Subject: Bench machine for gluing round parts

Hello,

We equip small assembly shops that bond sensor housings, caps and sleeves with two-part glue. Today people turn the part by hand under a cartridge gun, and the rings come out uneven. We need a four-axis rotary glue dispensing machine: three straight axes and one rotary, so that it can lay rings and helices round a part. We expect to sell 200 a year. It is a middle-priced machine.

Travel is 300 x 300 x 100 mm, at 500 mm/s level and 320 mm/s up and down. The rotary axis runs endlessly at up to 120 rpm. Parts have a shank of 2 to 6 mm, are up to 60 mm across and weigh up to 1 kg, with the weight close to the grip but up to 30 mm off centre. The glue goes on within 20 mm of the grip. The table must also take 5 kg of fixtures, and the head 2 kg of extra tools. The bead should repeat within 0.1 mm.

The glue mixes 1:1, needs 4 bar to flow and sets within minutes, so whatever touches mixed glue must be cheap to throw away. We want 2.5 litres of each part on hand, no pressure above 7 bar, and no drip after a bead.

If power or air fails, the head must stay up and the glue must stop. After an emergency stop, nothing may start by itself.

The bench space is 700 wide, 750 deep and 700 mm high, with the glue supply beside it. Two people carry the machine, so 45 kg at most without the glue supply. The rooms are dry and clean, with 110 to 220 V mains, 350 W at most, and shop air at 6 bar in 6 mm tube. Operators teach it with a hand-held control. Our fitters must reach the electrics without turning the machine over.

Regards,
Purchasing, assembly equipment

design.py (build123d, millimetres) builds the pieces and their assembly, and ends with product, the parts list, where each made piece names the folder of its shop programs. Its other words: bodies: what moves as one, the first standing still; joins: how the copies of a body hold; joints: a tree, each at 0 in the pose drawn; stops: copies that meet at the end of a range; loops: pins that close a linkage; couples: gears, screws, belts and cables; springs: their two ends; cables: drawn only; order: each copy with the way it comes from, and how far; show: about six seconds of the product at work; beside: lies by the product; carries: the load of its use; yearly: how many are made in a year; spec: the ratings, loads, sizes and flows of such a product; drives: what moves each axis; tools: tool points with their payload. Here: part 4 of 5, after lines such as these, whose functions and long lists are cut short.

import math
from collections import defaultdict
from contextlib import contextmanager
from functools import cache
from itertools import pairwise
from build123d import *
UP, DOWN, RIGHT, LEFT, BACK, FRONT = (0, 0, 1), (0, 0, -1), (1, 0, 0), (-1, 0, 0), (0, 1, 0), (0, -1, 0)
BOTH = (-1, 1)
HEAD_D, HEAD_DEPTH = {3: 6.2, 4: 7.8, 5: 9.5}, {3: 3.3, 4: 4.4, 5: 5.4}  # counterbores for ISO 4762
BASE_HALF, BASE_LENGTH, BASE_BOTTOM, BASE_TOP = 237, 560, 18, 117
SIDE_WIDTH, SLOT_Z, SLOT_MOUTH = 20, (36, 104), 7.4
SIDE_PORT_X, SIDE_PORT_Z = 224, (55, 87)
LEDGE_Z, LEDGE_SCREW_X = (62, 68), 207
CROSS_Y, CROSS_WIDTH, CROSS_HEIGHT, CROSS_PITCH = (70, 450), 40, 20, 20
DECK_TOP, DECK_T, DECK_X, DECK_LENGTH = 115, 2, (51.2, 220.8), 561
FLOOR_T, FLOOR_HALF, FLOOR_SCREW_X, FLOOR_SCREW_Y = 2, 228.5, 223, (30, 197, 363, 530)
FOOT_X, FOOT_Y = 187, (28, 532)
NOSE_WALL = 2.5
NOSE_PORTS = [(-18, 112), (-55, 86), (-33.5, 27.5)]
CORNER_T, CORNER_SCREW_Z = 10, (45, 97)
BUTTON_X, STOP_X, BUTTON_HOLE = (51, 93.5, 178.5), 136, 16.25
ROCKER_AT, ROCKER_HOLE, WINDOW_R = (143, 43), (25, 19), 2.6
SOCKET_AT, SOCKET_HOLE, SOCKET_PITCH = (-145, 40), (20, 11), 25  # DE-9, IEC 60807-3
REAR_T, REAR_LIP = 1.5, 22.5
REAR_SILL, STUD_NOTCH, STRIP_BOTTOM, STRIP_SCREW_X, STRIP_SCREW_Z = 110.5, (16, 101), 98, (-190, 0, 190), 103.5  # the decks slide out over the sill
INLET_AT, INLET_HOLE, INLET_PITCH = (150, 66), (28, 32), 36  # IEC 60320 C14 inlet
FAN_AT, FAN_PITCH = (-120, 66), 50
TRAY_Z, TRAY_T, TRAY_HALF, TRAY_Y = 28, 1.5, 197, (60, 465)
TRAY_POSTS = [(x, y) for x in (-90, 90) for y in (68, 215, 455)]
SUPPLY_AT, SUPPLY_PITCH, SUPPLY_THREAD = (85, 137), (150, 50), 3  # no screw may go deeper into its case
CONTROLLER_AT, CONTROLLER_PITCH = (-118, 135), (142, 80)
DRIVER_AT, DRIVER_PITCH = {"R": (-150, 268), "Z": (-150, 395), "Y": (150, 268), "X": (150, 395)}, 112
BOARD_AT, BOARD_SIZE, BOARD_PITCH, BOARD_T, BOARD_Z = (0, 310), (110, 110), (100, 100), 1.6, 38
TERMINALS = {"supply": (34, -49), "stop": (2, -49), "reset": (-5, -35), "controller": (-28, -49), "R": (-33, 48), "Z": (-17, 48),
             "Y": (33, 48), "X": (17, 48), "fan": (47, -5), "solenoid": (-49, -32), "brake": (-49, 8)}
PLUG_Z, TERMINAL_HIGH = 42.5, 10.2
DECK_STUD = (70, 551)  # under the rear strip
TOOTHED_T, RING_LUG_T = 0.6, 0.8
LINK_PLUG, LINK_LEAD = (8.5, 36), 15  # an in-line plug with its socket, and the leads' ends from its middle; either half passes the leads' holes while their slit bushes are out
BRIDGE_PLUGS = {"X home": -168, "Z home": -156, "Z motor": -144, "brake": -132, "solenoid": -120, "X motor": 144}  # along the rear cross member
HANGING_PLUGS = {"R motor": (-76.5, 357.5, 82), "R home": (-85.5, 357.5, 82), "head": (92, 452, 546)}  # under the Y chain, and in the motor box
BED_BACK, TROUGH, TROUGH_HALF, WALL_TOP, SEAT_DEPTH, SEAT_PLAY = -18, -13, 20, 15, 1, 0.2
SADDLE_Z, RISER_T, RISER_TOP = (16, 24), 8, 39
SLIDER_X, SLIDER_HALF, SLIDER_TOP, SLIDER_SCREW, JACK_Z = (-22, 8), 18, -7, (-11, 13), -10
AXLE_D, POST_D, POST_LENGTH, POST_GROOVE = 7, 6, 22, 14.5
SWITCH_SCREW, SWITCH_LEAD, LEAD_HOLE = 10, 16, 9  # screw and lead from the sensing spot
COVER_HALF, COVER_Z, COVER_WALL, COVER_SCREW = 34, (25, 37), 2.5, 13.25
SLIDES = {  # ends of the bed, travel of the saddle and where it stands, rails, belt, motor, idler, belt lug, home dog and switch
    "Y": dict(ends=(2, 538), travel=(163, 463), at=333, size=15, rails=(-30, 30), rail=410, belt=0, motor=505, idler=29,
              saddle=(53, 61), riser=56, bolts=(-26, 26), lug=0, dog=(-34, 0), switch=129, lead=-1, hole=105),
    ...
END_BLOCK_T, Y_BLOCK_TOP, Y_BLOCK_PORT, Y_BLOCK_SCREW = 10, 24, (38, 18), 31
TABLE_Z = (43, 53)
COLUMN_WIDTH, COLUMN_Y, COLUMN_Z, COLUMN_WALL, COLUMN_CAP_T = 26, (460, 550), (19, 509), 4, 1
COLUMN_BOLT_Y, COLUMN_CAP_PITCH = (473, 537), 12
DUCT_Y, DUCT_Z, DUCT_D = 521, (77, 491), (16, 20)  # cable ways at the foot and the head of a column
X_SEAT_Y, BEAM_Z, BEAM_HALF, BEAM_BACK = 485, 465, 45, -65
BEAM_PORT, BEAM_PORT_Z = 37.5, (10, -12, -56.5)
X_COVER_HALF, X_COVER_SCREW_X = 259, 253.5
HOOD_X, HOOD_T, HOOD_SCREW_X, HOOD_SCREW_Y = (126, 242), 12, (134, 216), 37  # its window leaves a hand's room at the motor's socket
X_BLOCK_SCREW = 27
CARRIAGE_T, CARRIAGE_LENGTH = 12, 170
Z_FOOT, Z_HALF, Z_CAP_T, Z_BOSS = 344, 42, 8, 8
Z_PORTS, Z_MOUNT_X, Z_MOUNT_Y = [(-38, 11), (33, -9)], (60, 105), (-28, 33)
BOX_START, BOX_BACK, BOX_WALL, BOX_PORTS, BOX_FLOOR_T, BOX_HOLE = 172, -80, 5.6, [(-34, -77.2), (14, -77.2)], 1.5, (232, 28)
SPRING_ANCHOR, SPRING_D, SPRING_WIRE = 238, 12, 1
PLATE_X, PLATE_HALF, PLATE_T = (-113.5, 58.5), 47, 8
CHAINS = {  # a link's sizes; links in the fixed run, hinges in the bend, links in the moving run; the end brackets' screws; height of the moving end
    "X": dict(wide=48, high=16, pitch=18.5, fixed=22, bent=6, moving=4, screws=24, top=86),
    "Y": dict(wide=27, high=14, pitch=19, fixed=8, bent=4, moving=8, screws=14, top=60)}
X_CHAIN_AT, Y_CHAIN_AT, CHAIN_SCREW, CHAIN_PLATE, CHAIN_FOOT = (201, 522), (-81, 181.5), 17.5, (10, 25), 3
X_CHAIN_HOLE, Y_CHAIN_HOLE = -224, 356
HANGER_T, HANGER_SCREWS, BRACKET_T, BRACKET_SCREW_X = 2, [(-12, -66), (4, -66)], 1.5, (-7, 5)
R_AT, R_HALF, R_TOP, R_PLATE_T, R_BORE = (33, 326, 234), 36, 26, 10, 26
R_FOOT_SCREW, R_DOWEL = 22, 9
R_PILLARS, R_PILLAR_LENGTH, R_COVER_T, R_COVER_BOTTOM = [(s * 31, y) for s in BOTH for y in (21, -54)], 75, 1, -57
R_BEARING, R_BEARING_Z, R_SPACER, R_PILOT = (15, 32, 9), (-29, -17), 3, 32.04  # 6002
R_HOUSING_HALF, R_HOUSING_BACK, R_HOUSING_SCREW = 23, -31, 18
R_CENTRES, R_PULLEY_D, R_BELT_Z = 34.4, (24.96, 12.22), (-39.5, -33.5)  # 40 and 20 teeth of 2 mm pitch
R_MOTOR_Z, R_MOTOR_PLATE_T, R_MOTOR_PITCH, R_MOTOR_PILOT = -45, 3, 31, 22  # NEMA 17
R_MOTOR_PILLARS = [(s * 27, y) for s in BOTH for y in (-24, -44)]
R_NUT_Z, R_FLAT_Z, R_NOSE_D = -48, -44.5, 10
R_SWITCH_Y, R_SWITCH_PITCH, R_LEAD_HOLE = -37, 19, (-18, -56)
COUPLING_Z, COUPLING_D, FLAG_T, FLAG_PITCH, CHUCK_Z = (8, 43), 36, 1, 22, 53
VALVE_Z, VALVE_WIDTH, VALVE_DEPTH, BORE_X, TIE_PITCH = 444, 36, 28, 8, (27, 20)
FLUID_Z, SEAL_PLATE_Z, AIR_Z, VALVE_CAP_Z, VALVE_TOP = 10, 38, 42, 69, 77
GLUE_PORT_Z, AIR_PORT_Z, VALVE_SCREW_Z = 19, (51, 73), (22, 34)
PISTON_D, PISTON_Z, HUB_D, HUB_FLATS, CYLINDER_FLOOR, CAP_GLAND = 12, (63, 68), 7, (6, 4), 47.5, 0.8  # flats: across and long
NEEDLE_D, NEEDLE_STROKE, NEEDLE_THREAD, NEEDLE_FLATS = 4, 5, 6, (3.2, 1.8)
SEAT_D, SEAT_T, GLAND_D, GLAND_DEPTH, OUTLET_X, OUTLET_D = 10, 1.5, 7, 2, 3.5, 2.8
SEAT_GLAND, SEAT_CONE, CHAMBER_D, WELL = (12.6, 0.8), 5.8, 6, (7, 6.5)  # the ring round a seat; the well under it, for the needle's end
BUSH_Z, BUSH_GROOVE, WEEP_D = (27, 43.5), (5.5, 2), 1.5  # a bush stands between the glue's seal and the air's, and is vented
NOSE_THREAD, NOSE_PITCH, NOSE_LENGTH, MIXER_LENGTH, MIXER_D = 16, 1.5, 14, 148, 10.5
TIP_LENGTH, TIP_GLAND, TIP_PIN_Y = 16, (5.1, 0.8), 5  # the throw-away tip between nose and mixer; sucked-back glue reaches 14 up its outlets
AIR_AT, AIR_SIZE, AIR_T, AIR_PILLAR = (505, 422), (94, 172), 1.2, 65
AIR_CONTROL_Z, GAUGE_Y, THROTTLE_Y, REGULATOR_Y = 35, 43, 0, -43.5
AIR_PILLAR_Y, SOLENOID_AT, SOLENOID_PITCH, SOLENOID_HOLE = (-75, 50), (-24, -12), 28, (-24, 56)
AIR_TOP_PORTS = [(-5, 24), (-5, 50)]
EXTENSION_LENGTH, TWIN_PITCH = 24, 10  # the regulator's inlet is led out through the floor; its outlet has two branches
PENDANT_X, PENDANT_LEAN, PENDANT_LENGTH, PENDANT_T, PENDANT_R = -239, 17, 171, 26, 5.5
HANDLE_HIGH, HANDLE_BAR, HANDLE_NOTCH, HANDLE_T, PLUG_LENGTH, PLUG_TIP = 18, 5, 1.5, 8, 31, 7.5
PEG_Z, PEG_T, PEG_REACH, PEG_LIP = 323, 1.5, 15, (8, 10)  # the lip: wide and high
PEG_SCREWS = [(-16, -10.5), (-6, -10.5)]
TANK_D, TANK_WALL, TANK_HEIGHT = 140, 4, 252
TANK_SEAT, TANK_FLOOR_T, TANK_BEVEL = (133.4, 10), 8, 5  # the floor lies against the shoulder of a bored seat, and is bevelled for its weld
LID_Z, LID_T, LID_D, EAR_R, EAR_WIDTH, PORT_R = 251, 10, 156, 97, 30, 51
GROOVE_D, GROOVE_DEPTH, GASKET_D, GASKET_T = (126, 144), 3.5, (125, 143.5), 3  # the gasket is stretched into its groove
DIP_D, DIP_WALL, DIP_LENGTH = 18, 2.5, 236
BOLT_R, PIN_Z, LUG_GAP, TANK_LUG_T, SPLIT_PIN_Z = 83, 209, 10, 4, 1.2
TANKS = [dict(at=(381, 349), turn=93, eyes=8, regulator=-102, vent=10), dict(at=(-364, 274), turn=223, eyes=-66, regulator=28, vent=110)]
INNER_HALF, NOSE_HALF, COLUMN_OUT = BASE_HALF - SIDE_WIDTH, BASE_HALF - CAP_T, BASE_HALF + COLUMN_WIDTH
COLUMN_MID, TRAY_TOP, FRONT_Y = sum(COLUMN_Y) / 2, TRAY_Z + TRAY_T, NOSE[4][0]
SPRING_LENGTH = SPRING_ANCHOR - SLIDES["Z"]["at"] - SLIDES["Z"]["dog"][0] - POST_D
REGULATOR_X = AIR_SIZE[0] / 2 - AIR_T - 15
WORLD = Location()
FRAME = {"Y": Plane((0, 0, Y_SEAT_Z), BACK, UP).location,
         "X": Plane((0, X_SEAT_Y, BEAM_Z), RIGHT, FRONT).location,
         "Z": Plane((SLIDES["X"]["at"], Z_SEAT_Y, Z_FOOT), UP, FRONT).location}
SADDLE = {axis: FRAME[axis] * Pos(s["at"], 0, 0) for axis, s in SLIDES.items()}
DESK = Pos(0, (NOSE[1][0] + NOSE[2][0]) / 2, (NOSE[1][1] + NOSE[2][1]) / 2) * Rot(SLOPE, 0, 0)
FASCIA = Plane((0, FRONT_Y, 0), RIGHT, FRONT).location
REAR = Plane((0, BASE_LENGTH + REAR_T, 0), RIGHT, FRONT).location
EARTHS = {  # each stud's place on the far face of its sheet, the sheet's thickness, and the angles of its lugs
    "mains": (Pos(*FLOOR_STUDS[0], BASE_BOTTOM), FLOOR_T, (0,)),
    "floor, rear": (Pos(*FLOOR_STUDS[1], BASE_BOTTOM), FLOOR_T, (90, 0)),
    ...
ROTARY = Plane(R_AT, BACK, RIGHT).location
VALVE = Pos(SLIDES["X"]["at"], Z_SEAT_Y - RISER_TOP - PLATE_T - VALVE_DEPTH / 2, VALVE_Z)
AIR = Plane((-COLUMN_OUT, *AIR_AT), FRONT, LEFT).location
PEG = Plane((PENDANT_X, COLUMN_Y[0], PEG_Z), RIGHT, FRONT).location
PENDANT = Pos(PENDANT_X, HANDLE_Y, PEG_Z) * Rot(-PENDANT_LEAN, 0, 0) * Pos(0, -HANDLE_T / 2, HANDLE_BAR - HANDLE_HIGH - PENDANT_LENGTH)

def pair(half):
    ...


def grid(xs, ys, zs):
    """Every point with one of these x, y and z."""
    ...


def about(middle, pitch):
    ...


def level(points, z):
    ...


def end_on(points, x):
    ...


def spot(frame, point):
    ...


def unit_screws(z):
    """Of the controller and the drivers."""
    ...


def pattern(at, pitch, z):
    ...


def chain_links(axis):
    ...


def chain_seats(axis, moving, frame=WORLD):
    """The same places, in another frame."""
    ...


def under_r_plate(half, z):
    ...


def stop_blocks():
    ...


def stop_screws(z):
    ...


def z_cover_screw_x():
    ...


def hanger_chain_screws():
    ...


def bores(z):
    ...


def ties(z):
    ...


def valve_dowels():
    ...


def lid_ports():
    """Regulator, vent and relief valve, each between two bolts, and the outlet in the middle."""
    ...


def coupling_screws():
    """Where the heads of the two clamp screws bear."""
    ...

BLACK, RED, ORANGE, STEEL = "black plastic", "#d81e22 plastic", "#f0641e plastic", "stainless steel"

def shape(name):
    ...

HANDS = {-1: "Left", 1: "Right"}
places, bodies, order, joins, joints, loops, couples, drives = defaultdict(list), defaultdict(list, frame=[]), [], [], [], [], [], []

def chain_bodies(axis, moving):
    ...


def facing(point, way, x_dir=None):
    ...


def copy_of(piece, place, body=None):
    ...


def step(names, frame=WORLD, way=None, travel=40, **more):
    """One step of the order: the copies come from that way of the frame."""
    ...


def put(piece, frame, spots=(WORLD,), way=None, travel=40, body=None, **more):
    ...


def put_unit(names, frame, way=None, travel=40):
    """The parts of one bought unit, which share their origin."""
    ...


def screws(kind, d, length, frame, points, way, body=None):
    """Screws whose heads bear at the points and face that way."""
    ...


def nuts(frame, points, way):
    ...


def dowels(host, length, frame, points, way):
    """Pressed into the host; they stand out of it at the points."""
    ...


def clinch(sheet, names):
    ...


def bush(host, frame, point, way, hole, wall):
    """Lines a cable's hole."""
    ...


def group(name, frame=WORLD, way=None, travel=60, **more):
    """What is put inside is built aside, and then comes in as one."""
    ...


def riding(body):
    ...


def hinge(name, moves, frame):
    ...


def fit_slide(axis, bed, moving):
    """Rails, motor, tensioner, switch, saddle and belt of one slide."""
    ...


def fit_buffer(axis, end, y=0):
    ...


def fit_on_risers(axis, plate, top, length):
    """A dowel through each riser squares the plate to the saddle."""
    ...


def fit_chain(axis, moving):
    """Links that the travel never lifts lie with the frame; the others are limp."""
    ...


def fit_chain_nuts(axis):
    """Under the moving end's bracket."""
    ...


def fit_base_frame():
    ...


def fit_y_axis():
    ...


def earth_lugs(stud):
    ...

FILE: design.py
def fit_earth(sheet, stud):
    place, t, _ = EARTHS[stud]
    clinch(sheet, put("Earth stud", place, way=DOWN, travel=15))
    put("Toothed washer", place, [(0, 0, t)], UP, 15)
    for lug in earth_lugs(stud):
        put("Ring lug", lug, way=UP, travel=15)
    put("Nut M4", lug, [(0, 0, RING_LUG_T)], UP, 15)


def fit_electrics():
    with group("floor with electrics", WORLD, DOWN, 70):
        floor, = put("Floor", Pos(0, 0, BASE_BOTTOM))
        clinch(floor, put("Standoff", WORLD, level(TRAY_POSTS, BASE_BOTTOM), DOWN))
        for stud in ("mains", "floor, rear", "floor, front"):
            fit_earth(floor, stud)
        for foot in grid(pair(FOOT_X), FOOT_Y, 0):
            put_unit(["Foot pad", "Foot stud"], Pos(*foot), DOWN)
        put("Nut M8", WORLD, grid(pair(FOOT_X), FOOT_Y, BASE_BOTTOM + FLOOR_T), UP)
        with group("tray with electrics", WORLD, UP):
            tray, = put("Tray", Pos(0, 0, TRAY_Z))
            clinch(tray, put("Standoff", WORLD, pattern(BOARD_AT, BOARD_PITCH, TRAY_Z), DOWN))
            clinch(tray, put("Clinch nut", WORLD, [facing(p, DOWN) for p in unit_screws(TRAY_Z)], DOWN))
            put("Power supply", Pos(*SUPPLY_AT, TRAY_TOP), way=UP)
            put("Toothed washer", WORLD, pattern(SUPPLY_AT, SUPPLY_PITCH, TRAY_Z - TOOTHED_T), DOWN, 10)
            screws("Button", 4, 5, WORLD, pattern(SUPPLY_AT, SUPPLY_PITCH, TRAY_Z - TOOTHED_T), DOWN)
            put("Controller", Pos(*CONTROLLER_AT, TRAY_TOP), way=UP)
            put("Stepper driver", WORLD, [driver_place(axis) for axis in DRIVER_AT], UP)
            screws("Button", 3, 6, WORLD, unit_screws(TRAY_TOP + 3), UP)
            put("Stop and valve board", Pos(*BOARD_AT, BOARD_Z), way=UP)
            screws("Button", 3, 6, WORLD, pattern(BOARD_AT, BOARD_PITCH, BOARD_Z + BOARD_T), UP)
        screws("Button", 3, 6, WORLD, level(TRAY_POSTS, TRAY_TOP), UP)
    screws("Button", 4, 10, WORLD, grid(pair(FLOOR_SCREW_X), FLOOR_SCREW_Y, BASE_BOTTOM), DOWN)


def driver_place(axis):
    x, y = DRIVER_AT[axis]
    return Pos(x, y, TRAY_TOP) * Rot(0, 0, 180 * (x > 0))


def fit_panels():
    with group("rear panel with inlet and fan", WORLD, BACK):
        panel, = put("Rear panel", REAR)
        fit_earth(panel, "rear panel")
        clinch(panel, put("Clinch nut", REAR, grid(STRIP_SCREW_X, STRIP_SCREW_Z, REAR_T), UP))
        put("Mains inlet", REAR * Pos(*INLET_AT), way=DOWN)
        screws("Button", 3, 8, REAR, grid(about(INLET_AT[0], INLET_PITCH), INLET_AT[1], -3), DOWN)
        nuts(REAR, grid(about(INLET_AT[0], INLET_PITCH), INLET_AT[1], REAR_T), UP)
        put("Fan", REAR * Pos(*FAN_AT, REAR_T), way=UP)
        screws("Button", 4, 10, REAR, pattern(FAN_AT, (FAN_PITCH, FAN_PITCH), 0), DOWN)
    screws("Button", 4, 10, REAR, grid(pair(SIDE_PORT_X), SIDE_PORT_Z, 0), DOWN)
    with group("front panel with controls", WORLD, FRONT):
        fit_earth(*put("Front panel", WORLD), "front panel")
        put("Push button", DESK, grid(BUTTON_X, 0, 0), UP)
        put("Stop collar", DESK * Pos(STOP_X, 0), way=UP)
        put("Stop button", DESK * Pos(STOP_X, 0), way=UP)
        put("Panel nut M16", DESK, grid((*BUTTON_X, STOP_X), 0, -NOSE_WALL - 3), DOWN, 30)
        put_unit(["Mains switch", "Rocker"], FASCIA * Pos(*ROCKER_AT), UP)
        joins.append(["Mains switch-1", "Front panel-1", "snap"])
        put("Pendant socket", FASCIA * Pos(*SOCKET_AT), way=UP)
        put("Jack post", FASCIA, grid(about(SOCKET_AT[0], SOCKET_PITCH), SOCKET_AT[1], 1), UP)
        nuts(FASCIA, grid(about(SOCKET_AT[0], SOCKET_PITCH), SOCKET_AT[1], -NOSE_WALL), DOWN)
        for hand, word in HANDS.items():
            put(f"{word} end cap", Pos(hand * NOSE_HALF, 0, 0), way=(hand, 0, 0))
            screws("Countersunk", 3, 16, WORLD, end_on(NOSE_PORTS, hand * BASE_HALF), (hand, 0, 0))
    for hand, word in HANDS.items():
        screws("Countersunk", 3, 16, WORLD, grid(hand * BASE_HALF, -CORNER_T / 2, CORNER_SCREW_Z), (hand, 0, 0))
        strips = put("Slot cover", WORLD, [facing((hand * BASE_HALF, COLUMN_Y[0] / 2, z), (hand, 0, 0), BACK) for z in SLOT_Z], (hand, 0, 0))
        joins.extend([strip, f"{word} base side-1", "snap"] for strip in strips)


def column_place(hand):
    return Pos(hand * (BASE_HALF + COLUMN_WIDTH / 2), COLUMN_MID, 0)


def fit_column(hand):
    """To the beam's end."""
    word, frame = HANDS[hand], FRAME["X"]
    with group(f"{word} column with bushes", WORLD, (hand, 0, 0)):
        put(f"{word} column", column_place(hand))
        for z, d in zip(DUCT_Z, DUCT_D):
            bush(f"{word} column", WORLD, (hand * BASE_HALF, DUCT_Y, z), (hand, 0, 0), d, COLUMN_WALL)
        put("Column sleeve", frame, [facing(p, (hand, 0, 0)) for p in grid(hand * BASE_HALF, pair(BEAM_PORT), BEAM_PORT_Z)], (-hand, 0, 0))
    screws("Countersunk", 4, 35, frame, grid(hand * COLUMN_OUT, pair(BEAM_PORT), BEAM_PORT_Z), (hand, 0, 0))


def bolt_column(hand):
    screws("Cap", 6, 10, WORLD, grid(hand * (BASE_HALF + COLUMN_WALL), COLUMN_BOLT_Y, SLOT_Z), (hand, 0, 0))


def fit_bridge():
    """Each column comes from its own side onto its dowels, which bear it while it is bolted; the left one brings the beam."""
    frame = FRAME["X"]
    with group("beam with left column", WORLD, LEFT):
        put("Beam", frame)
        bush("Beam", WORLD, (X_CHAIN_HOLE, DUCT_Y, BEAM_Z + BEAM_HALF), DOWN, DUCT_D[1], COLUMN_WALL)
        fit_slide("X", "Beam", "carriage")
        put("Stop block", frame, stop_blocks(), UP)
        screws("Cap", 3, 30, frame, stop_screws(SADDLE_Z[1]), UP)
        for end in range(2):
            fit_buffer("X", end, SLIDES["X"]["rails"][1])
        put("Beam end block", frame, grid(pair(BASE_HALF - END_BLOCK_T / 2), 0, 0), UP)
        screws("Cap", 3, 16, frame, grid(pair(BASE_HALF - END_BLOCK_T / 2), pair(X_BLOCK_SCREW), WALL_TOP), UP)
        fit_column(-1)
        screws("Cap", 3, 16, frame, [(-BASE_HALF - COLUMN_WALL, 0, JACK_Z)], LEFT)
    bolt_column(-1)
    fit_column(1)
    bolt_column(1)
    put("Cover spacer", frame, grid(pair(X_COVER_SCREW_X), pair(COVER_SCREW), COVER_Z[0]), UP)
    put("X cover", frame, way=UP)
    screws("Button", 3, 16, frame, grid(pair(X_COVER_SCREW_X), pair(COVER_SCREW), COVER_Z[1]), UP)


def fit_head():
    frame, s = FRAME["Z"], SLIDES["Z"]
    length, across = s["ends"][1], Plane.YZ.location
    fit_on_risers("X", lambda: put("Carriage plate", SADDLE["X"], way=UP), RISER_TOP + CARRIAGE_T, 30)
    with group("Z housing with spring post", frame, UP):
        put("Z housing", frame)
        put("Post", frame, [(SPRING_ANCHOR, s["dog"][1], TROUGH)], UP)
        screws("Countersunk", 3, 10, frame, [(SPRING_ANCHOR, s["dog"][1], BED_BACK)], DOWN)
    screws("Countersunk", 4, 16, frame, grid(Z_MOUNT_X, Z_MOUNT_Y[0], TROUGH), UP)
    screws("Button", 4, 30, frame, grid(Z_MOUNT_X, Z_MOUNT_Y[1], SEAT_DEPTH), UP)
    put("Z spring", frame, [facing(spring_end(0), RIGHT)], UP)
    fit_slide("Z", "Z housing", "slide")
    with group("Z bottom cap with buffer", frame, LEFT):
        put("Z bottom cap", frame)
        fit_buffer("Z", 0, s["belt"])
    screws("Countersunk", 3, 16, frame, end_on(Z_PORTS, -Z_CAP_T), LEFT)
    screws("Cap", 3, 20, frame, [(HEAD_DEPTH[3] - Z_CAP_T, s["belt"], JACK_Z)], LEFT)
    put("In-line plug", WORLD, [HANGING_PLUGS["head"]], LEFT)
    with group("motor box with floor", WORLD, BACK, 130):
        put("Motor box", frame)
        bush("Motor box", frame, (*BOX_HOLE, BOX_BACK), UP, 14, BOX_WALL)
        put("Motor box floor", frame, [Pos(BOX_START - BOX_FLOOR_T, 0, 0) * across], LEFT)
        screws("Button", 3, 8, frame, end_on(BOX_PORTS, BOX_START - BOX_FLOOR_T), LEFT)
    with group("Z top cap with buffer", frame, RIGHT):
        put("Z top cap", frame, [(length, 0, 0)])
        fit_buffer("Z", 1)
    screws("Countersunk", 3, 16, frame, end_on(Z_PORTS, length + Z_CAP_T), RIGHT)
    screws("Button", 3, 16, frame, end_on(BOX_PORTS, length + Z_CAP_T), RIGHT)
    put("Z cover", frame, way=UP)
    screws("Button", 3, 8, frame, grid(z_cover_screw_x(), pair(COVER_SCREW), COVER_Z[1]), UP)
    fit_chain("X", "carriage")
    screws("Button", 3, 6, Pos(0, 0, CHAIN_FOOT), chain_seats("X", False), UP, "frame")
    put("Chain hanger", frame, [Pos(length + Z_CAP_T, 0, 0) * across], RIGHT)
    screws("Button", 3, 8, frame, end_on(HANGER_SCREWS, length + Z_CAP_T + HANGER_T), RIGHT)
    screws("Button", 3, 10, frame, end_on(hanger_chain_screws(), length + Z_CAP_T + HANGER_T), RIGHT)
    fit_chain_nuts("X")


def spring_end(which):
    return (SPRING_ANCHOR - POST_D / 2 - SPRING_LENGTH * (1 - which), SLIDES["Z"]["dog"][1], TROUGH + POST_GROOVE)


def fit_valve():
    fit_on_risers("Z", lambda: put("Tool plate", SADDLE["Z"], way=UP), RISER_TOP + PLATE_T, 25)
    dowels("Tool plate-1", 12, VALVE, valve_dowels(), FRONT)
    with group("valve", WORLD, FRONT):
        put("Fluid block", VALVE)
        put("Needle seal", VALVE, bores(FLUID_Z + SEAT_T), DOWN)
        put("Seat", VALVE, bores(FLUID_Z), DOWN)
        put("Seat seal", VALVE, bores(FLUID_Z + SEAT_GLAND[1] / 2), DOWN)
        with group("manifold with pins", VALVE, DOWN):
            manifold, = put("Manifold", VALVE)
            pins = put("Dowel 2x8", VALVE, grid(0, pair(TIP_PIN_Y), -NOSE_LENGTH - 3), DOWN, 12)
            joins.extend([pin, manifold, "press"] for pin in pins)
        screws("Cap", 3, 12, VALVE, ties(HEAD_DEPTH[3]), DOWN)
        put("Needle seal", VALVE, [facing(p, DOWN) for p in bores(BUSH_Z[0])], UP)
        put("Needle bush", VALVE, bores(0), UP)
        put("Seal plate", VALVE, way=UP)
        with group("air body with seals", VALVE, UP):
            put("Air body", VALVE)
            put("Needle seal", VALVE, bores(BUSH_Z[1]), DOWN)
            put("Cap seal", VALVE, bores(VALVE_CAP_Z - CAP_GLAND / 2), UP)
        put("Valve spring", VALVE, bores(CYLINDER_FLOOR), UP)
        for side, part in zip(BOTH, "AB"):
            bore = VALVE * Pos(side * BORE_X, 0, 0)
            joints.append({"name": f"valve {part}", "type": "slide", "on": "slide", "moves": f"needle {part}", "at": spot(bore, (0, 0, AIR_Z)), "axis": DOWN, "range": [0, NEEDLE_STROKE]})
            with riding(f"needle {part}"), group(f"piston with needle {part}", VALVE, UP, 70):
                piston, = put("Piston", bore)
                put("Piston seal", bore, [(0, 0, sum(PISTON_Z) / 2)], UP)
                put("Needle", bore, way=DOWN)
            drives.append({"joint": f"valve {part}", "by": ["Air body-1", piston], "rated": 40, "peak": 70, "speed": 100})  # at 0.4 and 0.7 MPa; the spring takes up to 21 N of it
        put("Valve cap", VALVE, way=UP)
        screws("Cap", 3, 45, VALVE, ties(VALVE_TOP), UP)
        for side, leans in zip(BOTH, ((38, 30), (120, 0))):
            out, x = (side, 0, 0), side * VALVE_WIDTH / 2
            with group(f"{HANDS[side]} adjuster with locknut", VALVE, UP):
                put("Adjuster", VALVE, [(side * BORE_X, 0, 0)])
                put("Sealing nut", VALVE, [(side * BORE_X, 0, VALVE_TOP)], DOWN)
            screws("Set", 4, 4, VALVE, [(x, 0, FLUID_Z / 2)], out)  # a plug, set in thread sealant
            put("Compression elbow", VALVE * facing((x, 0, GLUE_PORT_Z), out, (0, side, 0)), way=UP)
            for z, lean in zip(AIR_PORT_Z, leans):
                port = VALVE * Pos(x, 0, z) * Rot(lean, 0, 0) * facing((0, 0, 0), out, (0, side, 0))
                step([copy_of("Air elbow", port), copy_of("Elbow release ring", port * facing((0, 16, 10), BACK))], port, UP)
    screws("Cap", 3, 30, VALVE, grid(0, HEAD_DEPTH[3] - VALVE_DEPTH / 2, VALVE_SCREW_Z), FRONT)
    with group("mixer with tip and nut", VALVE, DOWN, 20):
        put("Mixer nut", VALVE)
        put("Mixer", VALVE, [(0, 0, -NOSE_LENGTH - TIP_LENGTH)], UP, MIXER_LENGTH + TIP_LENGTH + 20)
        put("Nose tip", VALVE, way=UP)
        put("Tip seal", VALVE, grid(pair(OUTLET_X), 0, -NOSE_LENGTH - TIP_GLAND[1] / 2), UP)


def fit_rotary_unit():
    shaft = ROTARY * Pos(0, -R_CENTRES, 0)
    put("Rotary plate", ROTARY)
    bush("Rotary plate", ROTARY, (*R_LEAD_HOLE, 0), DOWN, LEAD_HOLE, R_PLATE_T)
    with group("spindle cartridge", ROTARY, DOWN):
        housing, = put("Bearing housing", ROTARY)
        for z in R_BEARING_Z:
            inner, outer = step([copy_of("Spindle bearing inner", ROTARY * Pos(0, 0, z), "spindle"), copy_of("Spindle bearing outer", ROTARY * Pos(0, 0, z))], ROTARY, UP)
            joins.extend([[outer, housing, "press"], [inner, "Spindle-1", "press"]])  # K7 and k5, drawn at nominal size and clamped endwise
            if z == R_BEARING_Z[0]:
                put("Outer spacer", ROTARY, [(0, 0, z + R_BEARING[2])], UP)
                put("Inner spacer", ROTARY, [(0, 0, z + R_BEARING[2])], UP, body="spindle")
        with riding("spindle"):
            put("Spindle", ROTARY, way=UP, travel=60)
            put("Inner spacer", ROTARY, [(0, 0, R_BEARING_Z[0] - R_SPACER)], DOWN)
            put("Spindle pulley", ROTARY, way=DOWN)
            put("Locknut", ROTARY, [(0, 0, R_NUT_Z)], DOWN)
            screws("Set", 3, 4, ROTARY, [(0, 11, R_FLAT_Z)], BACK)
    screws("Cap", 4, 30, ROTARY, grid(pair(R_HOUSING_SCREW), pair(R_HOUSING_SCREW), R_HOUSING_BACK), DOWN)
    put("Motor pillar", ROTARY, [facing(p, DOWN) for p in level(R_MOTOR_PILLARS, -R_PLATE_T)], DOWN)
    with group("R motor with plate", ROTARY, FRONT):
        motor = step([copy_of("R motor", shaft * Pos(0, 0, R_MOTOR_Z)), copy_of("R rotor", shaft * Pos(0, 0, R_MOTOR_Z), "R rotor")])
        put("Motor plate", ROTARY, [(0, 0, R_MOTOR_Z)], UP)
        screws("Button", 3, 6, shaft, pattern((0, 0), (R_MOTOR_PITCH, R_MOTOR_PITCH), R_MOTOR_Z + R_MOTOR_PLATE_T), UP)
        put("Motor pulley", shaft, way=UP, body="R rotor")
        screws("Set", 3, 5, shaft, [(0, -7, R_BELT_Z[1] + 4.5)], FRONT, "R rotor")
    put("R belt", ROTARY, in_place="wound")  # endless: slipped over both pulleys before the motor is drawn down
    screws("Cap", 3, 10, ROTARY, level(R_MOTOR_PILLARS, R_MOTOR_Z), DOWN)
    put("Cover pillar", ROTARY, level(R_PILLARS, -R_PLATE_T - R_PILLAR_LENGTH), DOWN, 90)
    screws("Button", 3, 16, ROTARY, level(R_PILLARS, 0), UP)
    put("Fork switch", ROTARY, [(0, R_SWITCH_Y, 0)], UP)
    screws("Button", 3, 8, ROTARY, grid(about(0, R_SWITCH_PITCH), R_SWITCH_Y, 3), UP)
    hinge("R", "spindle", ROTARY)
    hinge("R motor", "R rotor", shaft * Pos(0, 0, R_MOTOR_Z))
    couples.append({"follows": "R motor", "drive": "R", "ratio": 2, "between": ["Motor pulley-1", "Spindle pulley-1"], "belt": "R belt-1"})
    drives.append({"joint": "R", "by": motor, "rated": 0.55, "peak": 0.84, "speed": 720})


def table_with_rotary_unit():
    with group("table with rotary unit", WORLD, UP, 20):
        table, = put("Table", SADDLE["Y"])
        joins.extend([dowel, table, "press"] for dowel in put("Dowel", SADDLE["Y"], under_r_plate(R_DOWEL, TABLE_Z[0]), UP))
        with group("rotary unit", WORLD, UP):
            fit_rotary_unit()
        screws("Cap", 5, 16, SADDLE["Y"], under_r_plate(R_FOOT_SCREW, TABLE_Z[0] + HEAD_DEPTH[5]), DOWN)


def fit_chuck():
    with group("coupling with flag", ROTARY, UP, 30):
        put("Coupling", ROTARY)
        put("Flag", ROTARY, [(0, 0, COUPLING_Z[0] - FLAG_T)], DOWN)
        screws("Button", 3, 5, ROTARY, grid(about(0, FLAG_PITCH), 0, COUPLING_Z[0] - FLAG_T), DOWN)
    with group("chuck on its arbor", ROTARY, UP, 45):
        put("Arbor", ROTARY)
        put_unit(["Chuck", "Chuck sleeve"], ROTARY * Pos(0, 0, CHUCK_Z), UP)
    screws("Cap", 4, 16, ROTARY, coupling_screws(), LEFT)
    joins.extend([["Coupling-1", "Spindle-1", "clamp"], ["Coupling-1", "Arbor-1", "clamp"]])
    joins.append(["Chuck-1", "Arbor-1", "press"])  # driven onto a self-holding taper


def fit_air_box():
    a, b = (v / 2 for v in AIR_SIZE)
    gauge, throttle, regulator = (AIR * facing((a, y, AIR_CONTROL_Z), RIGHT, DOWN) for y in (GAUGE_Y, THROTTLE_Y, REGULATOR_Y))
    bush("Left column", AIR, (*SOLENOID_HOLE, 1), DOWN, LEAD_HOLE, COLUMN_WALL + 1)
    with group("air box with controls", AIR, UP):
        put("Air box", AIR)
        for x, z in AIR_TOP_PORTS:
            union = AIR * facing((x, b, z), BACK)
            put("Bulkhead union 4", union, way=UP)
            put("Panel nut M12", union, [(0, 0, -AIR_T - 3)], DOWN, 20)
        step([copy_of("Panel gauge", gauge), copy_of("Panel dial", gauge * Pos(0, 0, 1))], gauge, UP)
        put("Gauge ring", gauge, [(0, 0, -AIR_T - 4)], DOWN, 32)
        put("Throttle", throttle, [(0, 0, -AIR_T)], DOWN, 20)
        put("Panel nut M10", throttle, way=UP)
        put("Throttle knob", throttle, [(0, 0, -AIR_T)], UP)
        joins.append(["Throttle knob-1", "Throttle-1", "press"])
        with group("regulator with fittings", regulator, DOWN, 44):
            body = regulator * Pos(0, 0, -AIR_T - 15)
            put("Regulator", body)
            put("Port plug", body, [facing((-15, 0, 0), LEFT)], LEFT)
            put("Outlet elbow", body, [facing((0, 17, 0), BACK, DOWN)], BACK)
            put("Gauge elbow", body, [facing((15, 0, 0), RIGHT, FRONT)], RIGHT)
        put("Regulator nut", regulator, way=UP, travel=50)
        inlet = body * facing((0, -17, 0), FRONT)
        put("Inlet extension", inlet, way=UP)
        put_push_fitting(inlet * Pos(0, 0, EXTENSION_LENGTH))
    put("Box pillar", AIR, grid(0, AIR_PILLAR_Y, AIR_T), UP, 80)
    put("Solenoid valve", AIR, [(*SOLENOID_AT, AIR_T)], UP, 80)
    screws("Cap", 3, 25, AIR, grid(SOLENOID_AT[0], about(SOLENOID_AT[1], SOLENOID_PITCH), AIR_T + 18), UP)
    put("Air box lid", AIR, [(0, 0, AIR_T + AIR_PILLAR)], UP)
    screws("Button", 4, 10, AIR, grid(0, AIR_PILLAR_Y, 2 * AIR_T + AIR_PILLAR), UP)


def bridge_plug(lead, along=0):
    return (BRIDGE_PLUGS[lead], CROSS_Y[1] + along, LEDGE_Z[1] + CROSS_HEIGHT + LINK_PLUG[0] / 2)


def fit_plugs():
    """Bridge, head and rotary unit are wired on the bench and part from the base's harness here."""
    lying = put("In-line plug", WORLD, [facing(bridge_plug(lead), BACK) for lead in BRIDGE_PLUGS], UP)
    joins.extend([plug, "Cross member-2", "rests"] for plug in lying)
    put("In-line plug", WORLD, [HANGING_PLUGS[lead] for lead in ("R motor", "R home")], UP)


def fit_y_chain():
    put("Grommet", Pos(Y_CHAIN_AT[0], Y_CHAIN_HOLE, DECK_TOP - DECK_T), way=UP)
    joins.append(["Grommet-1", "Left deck-1", "snap"])
    fit_chain("Y", "table")
    screws("Button", 3, 8, Pos(0, 0, CHAIN_FOOT), chain_seats("Y", False), UP)
    with riding("table"):
        _, y, z = chain_seats("Y", True)[0]
        put("Chain bracket", WORLD, [facing((Y_CHAIN_AT[0], y, z + BRACKET_T), DOWN, RIGHT)], UP)
        screws("Button", 3, 8, SADDLE["Y"], grid(BRACKET_SCREW_X, SLIDES["Y"]["saddle"][1] + BRACKET_T, sum(TABLE_Z) / 2), BACK)
        screws("Button", 3, 8, Pos(0, 0, BRACKET_T), chain_seats("Y", True), UP)
        fit_chain_nuts("Y")


def close_up():
    """Base, columns and beam stay open until every lead is laid and plugged in."""
    for hand, word in HANDS.items():
        with group(f"{word} deck with earth stud", WORLD, BACK, BASE_LENGTH + 10):
            deck, = put(f"{word} deck", Pos(0, 0, DECK_TOP - DECK_T))
            fit_earth(deck, f"{word.lower()} deck")
            if hand < 0:
                clinch(deck, put("Clinch nut", Pos(0, 0, -DECK_T), [facing(p, DOWN) for p in chain_seats("Y", False)], DOWN))
        put("Column cap", column_place(hand), [(0, 0, COLUMN_Z[1])], UP)
        screws("Button", 3, 6, column_place(hand), grid(about(0, COLUMN_CAP_PITCH), 0, COLUMN_Z[1] + COLUMN_CAP_T), UP)
    fit_y_chain()
    put("Rear strip", REAR, [(0, 0, -REAR_T)], DOWN)
    screws("Button", 3, 6, REAR, grid(STRIP_SCREW_X, STRIP_SCREW_Z, -REAR_T), DOWN)
    put("Motor hood", FRAME["X"], [(0, 0, BEAM_BACK)], DOWN)
    screws("Cap", 3, 20, FRAME["X"], grid(HOOD_SCREW_X, pair(HOOD_SCREW_Y), BEAM_BACK - HOOD_T), DOWN)


def fit_pendant():
    put("Pendant peg", PEG, way=UP)
    screws("Button", 3, 6, PEG, level(PEG_SCREWS, PEG_T), UP)
    with group("pendant with lead", WORLD, path=[(0, -2.4, 8.4), (0, -60, 22)]):
        put_unit(["Pendant case", "Pendant screen", "Pendant keys", "Pendant handle"], PENDANT)
        put("Pendant plug", PENDANT * Rot(180, 0, 0), way=UP)
    put("Pendant plug", FASCIA * Pos(*SOCKET_AT, 1), way=UP)
    joins.extend([["Pendant plug-1", "Pendant case-1", "press"], ["Pendant plug-2", "Pendant socket-1", "press"]])  # plugged in and held by thumb screws
    joins.extend([["Pendant handle-1", "Pendant peg-1", "rests"], ["Pendant case-1", "Pendant peg-1", "rests"]])


def put_cock(place, lever_angle):
    lever = place * facing((0, -10, 9), FRONT, RIGHT) * Rot(0, 0, lever_angle)
    step([copy_of("Cock", place), copy_of("Cock lever", lever)], place, UP)


def put_push_fitting(place):
    step([copy_of("Push fitting", place), copy_of("Fitting release ring", place * Pos(0, 0, 9))], place, UP)


def fit_tank(part, at, turn, eyes, regulator, vent):
    tank, top = Pos(*at) * Rot(0, 0, turn), LID_Z + LID_T
    hinges = [tank * Rot(0, 0, 120 * k) * Pos(BOLT_R, 0, PIN_Z) for k in range(3)]
    inlet, bleed, relief, outlet = (Pos(*spot(tank, p)) for p in level(lid_ports(), top))
    shell, = put("Tank shell", tank)
    welded = put("Tank bottom", tank, [(0, 0, TANK_SEAT[1] - TANK_FLOOR_T)], DOWN)
    for pivot in hinges:
        welded += put("Tank lug", pivot, [Pos(0, y, 0) * Rot(90, 0, 0) for y in (-LUG_GAP / 2, LUG_GAP / 2 + TANK_LUG_T)], RIGHT)
    joins.extend([name, shell, "weld"] for name in welded)  # MIG: the floor's bevel is filled and welded through, the lugs have fillets
    joins.append([*put("Tank liner", tank, [(0, 0, TANK_SEAT[1])], UP, TANK_HEIGHT), welded[0], "rests"])
    for pivot in hinges:
        pin = pivot * facing((0, -LUG_GAP / 2 - TANK_LUG_T, 0), BACK, UP)
        put("Swing bolt", pivot, way=RIGHT)
        put("Tank pin", pin, way=DOWN)
        put("Split pin", pin, [(0, 0, LUG_GAP + 2 * TANK_LUG_T + SPLIT_PIN_Z)], in_place="opened")  # pushed in straight, then spread
    with group(f"lid {part} with fittings", WORLD, UP, TANK_HEIGHT + 30):
        joins.append([*put("Tank lid", tank, [(0, 0, LID_Z)]), *put("Dip tube", tank, [(0, 0, LID_Z - DIP_LENGTH)], DOWN), "weld"])
        put("Gasket", tank, [(0, 0, LID_Z + GROOVE_DEPTH - GASKET_T)], DOWN)
        put_push_fitting(outlet)
        put_unit(["Relief valve", "Relief cap"], relief, UP)
        put_cock(bleed * Rot(0, 0, vent), 180 * (vent > 90))
        put("Nipple", inlet, way=UP)
        body = inlet * Rot(0, 0, regulator) * facing((0, 0, 32), RIGHT, FRONT)  # inlet up to the cock, outlet down to the tank, knob clear of the eye nuts
        put("Regulator", body, way=FRONT)
        put("Port plug", body, [facing((15, 0, 0), RIGHT)], RIGHT, 10)
        put("Regulator nut", body, [(0, 0, 15)], UP, 50)
        gauge = body * facing((-15, 0, 0), LEFT, DOWN)
        step([copy_of("Tank gauge", gauge), copy_of("Tank dial", gauge * Pos(0, 0, 28))], gauge, UP)
        put_cock(inlet * Pos(0, 0, 49) * Rot(0, 0, regulator), 152)
        put_push_fitting(inlet * Pos(0, 0, 72))
    seats = [Pos(*spot(pivot, (0, 0, top - PIN_Z))) for pivot in hinges]
    put("Washer M8", WORLD, seats, UP, 22)
    put("Eye nut", WORLD, [seat * Pos(0, 0, 2) * Rot(0, 0, eyes) for seat in seats], UP, 20)


fit_base_frame()
fit_y_axis()
fit_electrics()
fit_panels()
fit_bridge()
with riding("table"):
    fit_on_risers("Y", table_with_rotary_unit, TABLE_Z[1], 30)
    put("Rotary cover", ROTARY, [facing((0, R_TOP, -R_PLATE_T), FRONT, DOWN)], BACK, 90)
    screws("Button", 3, 6, ROTARY, level(R_PILLARS, -R_PLATE_T - R_PILLAR_LENGTH - R_COVER_T), DOWN)
with riding("spindle"):
    fit_chuck()
with riding("carriage"):
    fit_head()
with riding("slide"):
    fit_valve()
fit_air_box()
fit_plugs()
close_up()
fit_pendant()

for part, sizes in zip("AB", TANKS):
    with group(f"tank {part}", WORLD, UP):
        fit_tank(part, **sizes)


# ---------------------------------------------------------------- cables and tubes

def route(d, finish, *corners, bend=3.3):
    """A cable along corners, each rounded to so many diameters or to its own fourth number. A body's name carries the corners after it."""
    body, path, through = "frame", [], []
    for corner in corners:
        if isinstance(corner, str):
            body = corner
        else:
            path.append((body, Vector(corner[:3]), corner[3] if len(corner) > 3 else bend * d))
    ways = [(b[1] - a[1]).normalized() for a, b in zip(path, path[1:])]
    for (body, point, radius), before, after in zip(path, ways[:1] + ways, ways + ways[-1:]):
        back = radius * math.tan(math.radians(before.get_angle(after)) / 2)
        for at, way in ((point - before * back, before), (point + after * back, after)):
            if not through or (at - Vector(through[-1][1])).length > 0.3:
                through.append([body, [round(v, 2) for v in at], [round(v, 4) for v in way]])
    return {"d": d, "finish": finish, "through": through}


def parted(lead):
    """A lead as its lengths between the in-line plugs on its way."""
    lengths = [[]]
    for body, at, way in lead["through"]:
        if any((plug.position - Vector(at)).length < 0.1 for plug in places["In-line plug"]):
            end, start = ([body, [v + side * LINK_LEAD * w for v, w in zip(at, way)], way] for side in BOTH)
            lengths[-1].append(end)
            lengths.append([start])
        else:
            lengths[-1].append([body, at, way])
    return [{**lead, "through": through} for through in lengths]


def on_driver(axis, plug, out=20):
    """The plug's face, and a corner in front of it."""
    y = {"signals": -27, "power": 8, "motor": 28}[plug]
    return [spot(driver_place(axis), (46 + reach, y, PLUG_Z - TRAY_TOP)) for reach in (0, out)]


def on_board(terminal, up_to, aside=0):
    x, y = TERMINALS[terminal]
    return grid(BOARD_AT[0] + x + aside, BOARD_AT[1] + y, (BOARD_Z + BOARD_T + TERMINAL_HIGH, up_to))


def on_controller(x, side, out=16):
    return grid(x, [CONTROLLER_AT[1] + side * (52 + reach) for reach in (0, out)], PLUG_Z)


def on_supply(terminal, up_to, aside=0):
    return grid(SUPPLY_AT[0] + 100 + aside, SUPPLY_AT[1] + {"L": -40, "N": -30, "earth": -20, "0 V": 10, "24 V": 20}[terminal], (TRAY_TOP + 18, up_to))


def into(corners):
    return corners[::-1]


def within(frame, *corners):
    return [spot(frame, corner) for corner in corners]


def on_earth(stud, lug=0):
    return within(earth_lugs(stud)[lug], (15, 0, 2.2), (30, 0, 2.2))


def over_cross_member(lead):
    """Backwards through the lead's in-line plug."""
    return [bridge_plug(lead, along) for along in (-36, 0, 36)]


def up_column(hand, y):
    """From the base through the duct into a column."""
    return [(hand * (COLUMN_OUT - 2 * COLUMN_WALL), y, DUCT_Z[0])]


def through_chain(axis, moving, across):
    c = CHAINS[axis]
    radius = c["pitch"] / 2 / math.tan(math.pi / 2 / c["bent"])
    return [item for link, body in list(zip(chain_links(axis), chain_bodies(axis, moving)))[1:] for item in (body, (*spot(link, (0, 0, across)), radius))]


def through_x_chain(y):
    """Up the left column, out of the beam's top and round the chain."""
    foot, = up_column(-1, y)
    return [foot, (foot[0], y, DUCT_Z[1] - 18), (X_CHAIN_HOLE + 9, y, BEAM_Z + BEAM_HALF + CHAINS["X"]["high"] / 2), *through_chain("X", "carriage", X_CHAIN_AT[1] - y)]


def through_y_chain(lead):
    """Up through its in-line plug and the grommet, and round the chain."""
    x, y, z = HANGING_PLUGS[lead]
    return [*grid(x, y, (48, z, DECK_TOP + CHAINS["Y"]["high"] / 2)), *through_chain("Y", "table", Y_CHAIN_AT[0] - x)]


def on_home_switch(axis, down_to):
    s = SLIDES[axis]
    x, y, z = s["hole"] + 1.5 * s["lead"], s["dog"][1], TROUGH + 3
    return within(FRAME[axis], (s["switch"] + s["lead"] * SWITCH_LEAD, y, z), (x, y, z), (x, y, down_to))


THIN_WIRE, WIRE, SENSOR_LEAD, SIGNAL_LEAD, POWER_LEAD, MOTOR_LEAD = 1.6, 2.8, 2.5, 4, 4.5, 5  # 0.25 mm2; 1.5 (live and neutral: 0.75, double insulated); 3 x 0.14; 4 x 0.25; 2 x 0.75; 4 x 0.5
CONTROL_LEAD = 5  # 6 x 0.25, from J7 to the controller: 24 V, 0 V, VALVE, BRAKE, READY and STOP
BROWN_PVC, BLUE_PVC, EARTH_PVC, RED_PVC, GREY_PVC, AIR_TUBE = "#6b4226 plastic", "#2255cc plastic", "#8db82e plastic", RED, "grey plastic", "#9fd0f0 plastic"
R_RUN_Z, Z_RUN_Z = (chain_links(axis)[-1].position.Z for axis in "YX")

# Rails: mains 220 V 2 A, from the fused inlet through the two-pole switch to the power supply.
#        24 V 14.6 A, from the power supply to J1 of the board, with a 10 A blade fuse at the board's right edge. Behind self-resetting fuses:
#        controller (J7, 0.2 A), fan (J8, 0.1 A), stop loop (J2, 0.4 A).
#        HOLD 24 V 0.4 A, behind the stop button's first contact. The reset button (J10) picks it up, and relay K1 keeps it: both relays, solenoid (J9), Z brake (J11).
#        VMOT 24 V 7.3 A, behind the force-guided 8 A relays K1 and K2 in series: drivers (J3 to J6). K2 closes 0.3 s late, when 10 ohms have charged them.
#        5 V 0.3 A, from the controller through the DE-9 socket to the pendant.
# Stop: the button drops HOLD, so the drives go dead, the brake grips and the valve shuts; its second contact tells the controller. Twisting it free starts nothing.
#        A welded K2 blocks the reset. A welded K1 keeps READY on after a stop, which the controller takes as a fault.
# Earth: the inlet has a stud of its own in the floor; leads bond the supply, both panels and both decks to the floor, and its eight screws bond the frame.
#        A deck's lead lets it slide back until its stud is in the open. The left one is first freed of the Y chain, whose two plugs pull up through the grommet.
# Motors: X, Y and Z (2.8 A) and R (1.7 A) each hang on a 4.2 A driver by a four-core lead: Y inside the base, X up the right column,
#        Z up the left column and through the X chain, R through the Y chain. They have no encoders.
# Brake: Z, 24 V 0.2 A, from J11 beside the Z motor's lead. It lets go only while HOLD is over 21 V and the controller gives BRAKE, 1 s after READY.
# Inputs of the controller, all drawn to 0 V: four home switches, whose leads run beside the motors' (X: up the left column), three buttons, and READY and STOP from J7.
# Outputs, all sinking: step and direction to each driver, and VALVE and BRAKE to J7, whose PNP transistors switch solenoid and brake.
# Air: inlet, regulator, gauge, solenoid valve, two ports on top. Without current the air helps the valve's springs to keep it shut.
#        The regulator's second branch feeds the suck-back valve, whose vacuum empties the opening line through the solenoid valve's exhaust, or a syringe on that port.
# Hoses: the user pushes them in on site. 4 mm from each top port, through a Y, to the valve's upper (opening) or lower elbows;
#        6 mm from the shop's line, through two Ys, to the air box and both inlet cocks; 6 mm from each tank's outlet to its glue elbow.
# The leads are tied to both end brackets of each drag chain; the ties are left off
cables = [
    route(WIRE, BROWN_PVC, (157, 529.5, 60), (157, 514, 60), (203, 497, 44), (203, 8, 44), (148, 0, 47), (148, -19, 47)),
    route(WIRE, BLUE_PVC, (143, 529.5, 60), (143, 508, 60), (199, 487, 44), (199, 14, 44), (138, 6, 47), (138, -19, 47)),
    route(WIRE, BROWN_PVC, (148, -19, 38), (148, 40, 38), (189, 66, 60), *into(on_supply("L", 60, 4))),
    route(WIRE, BLUE_PVC, (138, -19, 38), (138, 42, 38), (181, 68, 60), *into(on_supply("N", 60, -4))),
    route(WIRE, EARTH_PVC, (150, 529.5, 74), (150, 515, 74), (120, 492, 60), *into(on_earth("mains"))),
    route(WIRE, EARTH_PVC, *on_earth("floor, rear"), *into(on_earth("rear panel"))),
    route(WIRE, EARTH_PVC, *on_earth("floor, front"), (60, 45, 48), *into(on_earth("front panel"))),
    route(WIRE, EARTH_PVC, *on_earth("floor, rear", 1), (195, 472, 36), (195, 200, 36), (195, 135, 62), *into(on_supply("earth", 62, 4))),
    *[route(WIRE, EARTH_PVC, *on_earth(f"floor, {side}"), (hand * (DECK_STUD[0] + 25), 510, 75), *into(on_earth(f"{side} deck"))) for hand, side in zip(BOTH, ("left", "right"))],
    route(WIRE, RED_PVC, *on_supply("24 V", 77), *into(on_board("supply", 77, -2.5))),
    route(WIRE, BLACK, *on_supply("0 V", 72), *into(on_board("supply", 72, 2.5))),
    *[route(POWER_LEAD, RED_PVC, *on_board(axis, 76), *into(on_driver(axis, "power"))) for axis in DRIVER_AT],
    route(SIGNAL_LEAD, GREY_PVC, *on_controller(-88, 1, 54), on_driver("R", "signals")[0]),
    route(SIGNAL_LEAD, GREY_PVC, *on_controller(-81, 1, 26), (-62, 245, PLUG_Z), *into(on_driver("Z", "signals", 42))),
    route(SIGNAL_LEAD, GREY_PVC, *on_controller(-61, 1), (70, 203, PLUG_Z), *into(on_driver("Y", "signals", 34))),
    route(SIGNAL_LEAD, GREY_PVC, *on_controller(-67, 1, 22), (62, 209, PLUG_Z), *into(on_driver("X", "signals", 42))),
    route(CONTROL_LEAD, GREY_PVC, *on_controller(-74, 1), (-74, 209, 78), *into(on_board("controller", 78))),
    route(MOTOR_LEAD, BLACK, *on_driver("Y", "motor"), (84, 262, 62), (100, 320, 82), (60, 385, 82), (0, 425, 52), (0, 472.8, 52)),
    route(MOTOR_LEAD, BLACK, *on_driver("X", "motor"), (84, 367, 92), *over_cross_member("X motor"), (165, DUCT_Y, DUCT_Z[0]), *up_column(1, DUCT_Y),
          (255, DUCT_Y, 497), (150, DUCT_Y, 497), (150, 539, BEAM_Z), (174.8, 539, BEAM_Z)),
    route(MOTOR_LEAD, BLACK, *on_driver("Z", "motor"), (-84, 385, 80), (-135, 378, 92), *over_cross_member("Z motor"), (-165, 524.5, DUCT_Z[0]), *through_x_chain(524.5),
          (118, 524.5, Z_RUN_Z), (96, 524.5, 578.5), (98, 470, 578.5), (103, 470, 560)),
    route(SIGNAL_LEAD, BLACK, *on_driver("R", "motor"), *through_y_chain("R motor"), (-76.5, 362, R_RUN_Z), (-45, 362, 165), (-45, 302, 165), (-45, 302, 191.6)),
    route(SENSOR_LEAD, GREY_PVC, *on_home_switch("Y", -34), (-34, 104, 66), (-34, 67, PLUG_Z), *into(on_controller(-64, -1))),
    route(SENSOR_LEAD, GREY_PVC, *on_home_switch("X", -31.5), (-215, 515.4, 488), (-255, 515.4, 488), *up_column(-1, 515.4), (-180, 515.4, DUCT_Z[0]),
          *into(over_cross_member("X home")), (-195, 390, 80), (-195, 350, PLUG_Z), (-195, 200, PLUG_Z), *into(on_controller(-172, 1, 13))),
    route(SENSOR_LEAD, GREY_PVC, *on_controller(-164, 1, 18), (-191, 205, PLUG_Z), (-191, 340, PLUG_Z), (-191, 375, 80), *over_cross_member("Z home"), (-172, 520.6, DUCT_Z[0]),
          *through_x_chain(520.6), (116, 520.6, Z_RUN_Z), (100, 520.6, 572), *grid(*HANGING_PLUGS["head"][:2], (572, HANGING_PLUGS["head"][2], 520)), (152.5, 452, 520), *into(on_home_switch("Z", -22))),
    route(SENSOR_LEAD, BLACK, *on_controller(-156, 1, 13), (-156, 200, 72), (-156, 320, 72), (-106, 322, 72), (-94, 336, 48), *through_y_chain("R home"), (-85.5, 368, R_RUN_Z), (-30, 368, 166), (-10, 335, 166),
          *within(ROTARY, (*R_LEAD_HOLE, -20), (*R_LEAD_HOLE, 9), (0, R_LEAD_HOLE[1], 9), (0, R_SWITCH_Y - 10, 9))),
    *[route(THIN_WIRE, (GREY_PVC, BLACK)[k % 2], *within(DESK, (x, 0, -22), (x, 0, -50)), (x, 24 + 3 * k, 58 + k), *into(on_controller(-96 + 4 * k, -1, 59 - 3 * k)))
      for k, x in enumerate(x for button in BUTTON_X for x in about(button, 6))],
    route(SIGNAL_LEAD, GREY_PVC, *within(DESK, (STOP_X, 0, -30), (STOP_X, 0, -45)), (STOP_X, 38, 95), (100, 110, 95), *into(on_board("stop", 64))),
    route(SENSOR_LEAD, GREY_PVC, *within(DESK, (BUTTON_X[1], 4, -22), (BUTTON_X[1], 4, -42)), (BUTTON_X[1], 38, 95), (88, 110, 95), *into(on_board("reset", 64))),
    route(SIGNAL_LEAD, GREY_PVC, (SOCKET_AT[0], FRONT_Y + 9, SOCKET_AT[1]), on_controller(SOCKET_AT[0], -1)[0]),
    route(SENSOR_LEAD, BLACK, (FAN_AT[0] + 30, 552, 45), (57, 552, 45), (57, 360, 45), *into(on_board("fan", 66))),
    route(SENSOR_LEAD, BLACK, *on_board("solenoid", 66), (-100, 340, 96), *over_cross_member("solenoid"), (-140, 518.5, 92), (-195, 518.5, 81), (-251, 518.5, 81), (-251, 518.5, 400), (-251, 529, 450),
          *within(AIR, (*SOLENOID_HOLE, -12), (*SOLENOID_HOLE, 11), (SOLENOID_AT[0], SOLENOID_AT[1] + 58, 11))),
    route(SENSOR_LEAD, BLACK, *on_board("brake", 66), (-112, 335, 100), *over_cross_member("brake"), (-150, 512, 72), (-185, 518, DUCT_Z[0]), *through_x_chain(518),
          (118, 518, Z_RUN_Z), (102, 515, 576), (98, 511, 552), (111.5, 511, 552)),
    route(5, ORANGE, spot(FASCIA, (*SOCKET_AT, PLUG_LENGTH + 1)), (-145, -86, 38), (-120, -98, 6), (-89, -78, 2.6), (-78, 90, 2.6, 50), (-270, 150, 2.6, 40), (-270, 225, 108, 60),
          (-256, 311, 128, 60), (PENDANT_X, 348, 120, 30), (PENDANT_X, 386, 121)),
    route(4, AIR_TUBE, *within(AIR, *grid((REGULATOR_X - 14, 2), REGULATOR_Y + 24, AIR_CONTROL_Z - TWIN_PITCH / 2), (-2, -32, 56), (*SOLENOID_AT, 56), (*SOLENOID_AT, 27.2))),
    route(4, AIR_TUBE, *within(AIR, *grid((REGULATOR_X - 14, 2), REGULATOR_Y + 24, AIR_CONTROL_Z + TWIN_PITCH / 2), *grid((2, 17.8), 6, AIR_CONTROL_Z - 5))),
    route(4, AIR_TUBE, *within(AIR, *grid((REGULATOR_X - 20, -4), REGULATOR_Y, 9), *grid((-4, 17), GAUGE_Y, AIR_CONTROL_Z))),
    route(4, AIR_TUBE, *within(AIR, (-17, -34, 27.2), (-17, -34, 62), (32, THROTTLE_Y, 62), (32, THROTTLE_Y, AIR_CONTROL_Z + 10))),
    route(4, AIR_TUBE, *within(AIR, (-31, 10, 27.2), (-31, 10, 50), (-5, 63, 50), (-5, 68, 50))),
    route(4, AIR_TUBE, *within(AIR, (-17, 10, 27.2), (-17, 10, 49), (-13, 46, 32), (-5, 62, 24), (-5, 68, 24)))]


def copies(name):
    return [place * shape(name) for place in places[name]]


if __name__ == "__main__":
    assembly = Compound(children=[
        *copies("Left base side"),  # Left base side
        *copies("Left end cap"),  # Left end cap
        *copies("Left deck"),  # Left deck
        *copies("Left column"),  # Left column
        *copies("Right base side"),  # Right base side
        *copies("Right end cap"),  # Right end cap
        *copies("Right deck"),  # Right deck
        *copies("Right column"),  # Right column
        *copies("Y saddle"),  # Y saddle
        *copies("Y riser"),  # Y riser
        *copies("X saddle"),  # X saddle
        *copies("X riser"),  # X riser
        *copies("Z saddle"),  # Z saddle
        *copies("Z riser"),  # Z riser
        *copies("Cross member"),  # Cross member
        *copies("Corner block"),  # Corner block
        *copies("Front panel"),  # Front panel
        *copies("Floor"),  # Floor
        *copies("Tray"),  # Tray
        *copies("Rear panel"),  # Rear panel
        *copies("Rear strip"),  # Rear strip
        *copies("Stop and valve board"),  # Stop and valve board
        *copies("Belt lug"),  # Belt lug
        *copies("Belt clamp"),  # Belt clamp
        *copies("Idler slider"),  # Idler slider
        *copies("Shaft stay"),  # Shaft stay
        *copies("Idler axle"),  # Idler axle
        *copies("Idler"),  # Idler
        *copies("Post"),  # Post
        *copies("Y bed"),  # Y bed
        *copies("Y end block"),  # Y end block
        *copies("Y cover"),  # Y cover
        *copies("Y end plate"),  # Y end plate
        *copies("Table"),  # Table
        *copies("Chain bracket"),  # Chain bracket
        *copies("Column cap"),  # Column cap
        *copies("Pendant peg"),  # Pendant peg
        *copies("Beam"),  # Beam
        *copies("Beam end block"),  # Beam end block
        *copies("Stop block"),  # Stop block
        *copies("X cover"),  # X cover
        *copies("Motor hood"),  # Motor hood
        *copies("Carriage plate"),  # Carriage plate
        *copies("Z housing"),  # Z housing
        *copies("Z top cap"),  # Z top cap
        *copies("Z bottom cap"),  # Z bottom cap
        *copies("Z cover"),  # Z cover
        *copies("Motor box"),  # Motor box
        *copies("Motor box floor"),  # Motor box floor
        *copies("Chain hanger"),  # Chain hanger
        *copies("Z spring"),  # Z spring
        *copies("Tool plate"),  # Tool plate
        *copies("Rotary plate"),  # Rotary plate
        *copies("Bearing housing"),  # Bearing housing
        *copies("Spindle"),  # Spindle
        *copies("Inner spacer"),  # Inner spacer
        *copies("Outer spacer"),  # Outer spacer
        *copies("Arbor"),  # Arbor
        *copies("Motor plate"),  # Motor plate
        *copies("Rotary cover"),  # Rotary cover
        *copies("Flag"),  # Flag
        *copies("Manifold"),  # Manifold
        *copies("Fluid block"),  # Fluid block
        *copies("Seal plate"),  # Seal plate
        *copies("Air body"),  # Air body
        *copies("Valve cap"),  # Valve cap
        *copies("Piston"),  # Piston
        *copies("Needle"),  # Needle
        *copies("Needle bush"),  # Needle bush
        *copies("Valve spring"),  # Valve spring
        *copies("Seat"),  # Seat
        *copies("Adjuster"),  # Adjuster
        *copies("Nose tip"),  # Nose tip
        *copies("Mixer nut"),  # Mixer nut
        *copies("Air box"),  # Air box
        *copies("Air box lid"),  # Air box lid
        *copies("Tank shell"),  # Tank shell
        *copies("Tank bottom"),  # Tank bottom
        *copies("Tank lug"),  # Tank lug
        *copies("Tank lid"),  # Tank lid
        *copies("Tank pin"),  # Tank pin
        *copies("Gasket"),  # Gasket
        *copies("Dip tube"),  # Dip tube
        *copies("Nut M3"),  # Nut M3
        *copies("Nut M4"),  # Nut M4
        *copies("Nut M8"),  # Nut M8
        *copies("Washer M3"),  # Washer M3
        *copies("Washer M8"),  # Washer M8
        *copies("Dowel"),  # Dowel
        *copies("Dowel 4x12"),  # Dowel 4x12
        *copies("Dowel 4x24"),  # Dowel 4x24
        *copies("Dowel 4x28"),  # Dowel 4x28
        *copies("Dowel 2x8"),  # Dowel 2x8
        *copies("Standoff"),  # Standoff
        *copies("Clinch nut"),  # Clinch nut
        *copies("Earth stud"),  # Earth stud
        *copies("Idler bearing inner"),  # Idler bearing inner
        *copies("Idler bearing outer"),  # Idler bearing outer
        *copies("Idler spacer"),  # Idler spacer
        *copies("Stay bearing inner"),  # Stay bearing inner
        *copies("Stay bearing outer"),  # Stay bearing outer
        *copies("Spindle bearing inner"),  # Spindle bearing inner
        *copies("Spindle bearing outer"),  # Spindle bearing outer
        *copies("Needle seal"),  # Needle seal
        *copies("Seat seal"),  # Seat seal
        *copies("Tip seal"),  # Tip seal
        *copies("Piston seal"),  # Piston seal
        *copies("Cap seal"),  # Cap seal
        *copies("Sealing nut"),  # Sealing nut
        *copies("Cover pillar"),  # Cover pillar
        *copies("Motor pillar"),  # Motor pillar
        *copies("Box pillar"),  # Box pillar
        *copies("Cover spacer"),  # Cover spacer
        *copies("Column sleeve"),  # Column sleeve
        *copies("Toothed washer"),  # Toothed washer
        *copies("Ring lug"),  # Ring lug
        *copies("Slot nut"),  # Slot nut
        *copies("Slot cover"),  # Slot cover
        *copies("Foot pad"),  # Foot pad
        *copies("Foot stud"),  # Foot stud
        *copies("Grommet"),  # Grommet
        *copies("In-line plug"),  # In-line plug
        *copies("Y rail"),  # Y rail
        *copies("Y belt"),  # Y belt
        *copies("X rail"),  # X rail
        *copies("X belt"),  # X belt
        *copies("Z rail"),  # Z rail
        *copies("Z belt"),  # Z belt
        *copies("Guide block 15"),  # Guide block 15
        *copies("Guide block 12"),  # Guide block 12
        *copies("Buffer"),  # Buffer
        *copies("Motor"),  # Motor
        *copies("Rotor"),  # Rotor
        *copies("Z motor"),  # Z motor
        *copies("Z rotor"),  # Z rotor
        *copies("Z brake"),  # Z brake
        *copies("R motor"),  # R motor
        *copies("R rotor"),  # R rotor
        *copies("Pulley"),  # Pulley
        *copies("Spindle pulley"),  # Spindle pulley
        *copies("Motor pulley"),  # Motor pulley
        *copies("R belt"),  # R belt
        *copies("Locknut"),  # Locknut
        *copies("Coupling"),  # Coupling
        *copies("Chuck"),  # Chuck
        *copies("Chuck sleeve"),  # Chuck sleeve
        *copies("Home switch"),  # Home switch
        *copies("Fork switch"),  # Fork switch
        *copies("X chain link"),  # X chain link
        *copies("X chain fixed end"),  # X chain fixed end
        *copies("X chain moving end"),  # X chain moving end
        *copies("Y chain link"),  # Y chain link
        *copies("Y chain fixed end"),  # Y chain fixed end
        *copies("Y chain moving end"),  # Y chain moving end
        *copies("Power supply"),  # Power supply
        *copies("Stepper driver"),  # Stepper driver
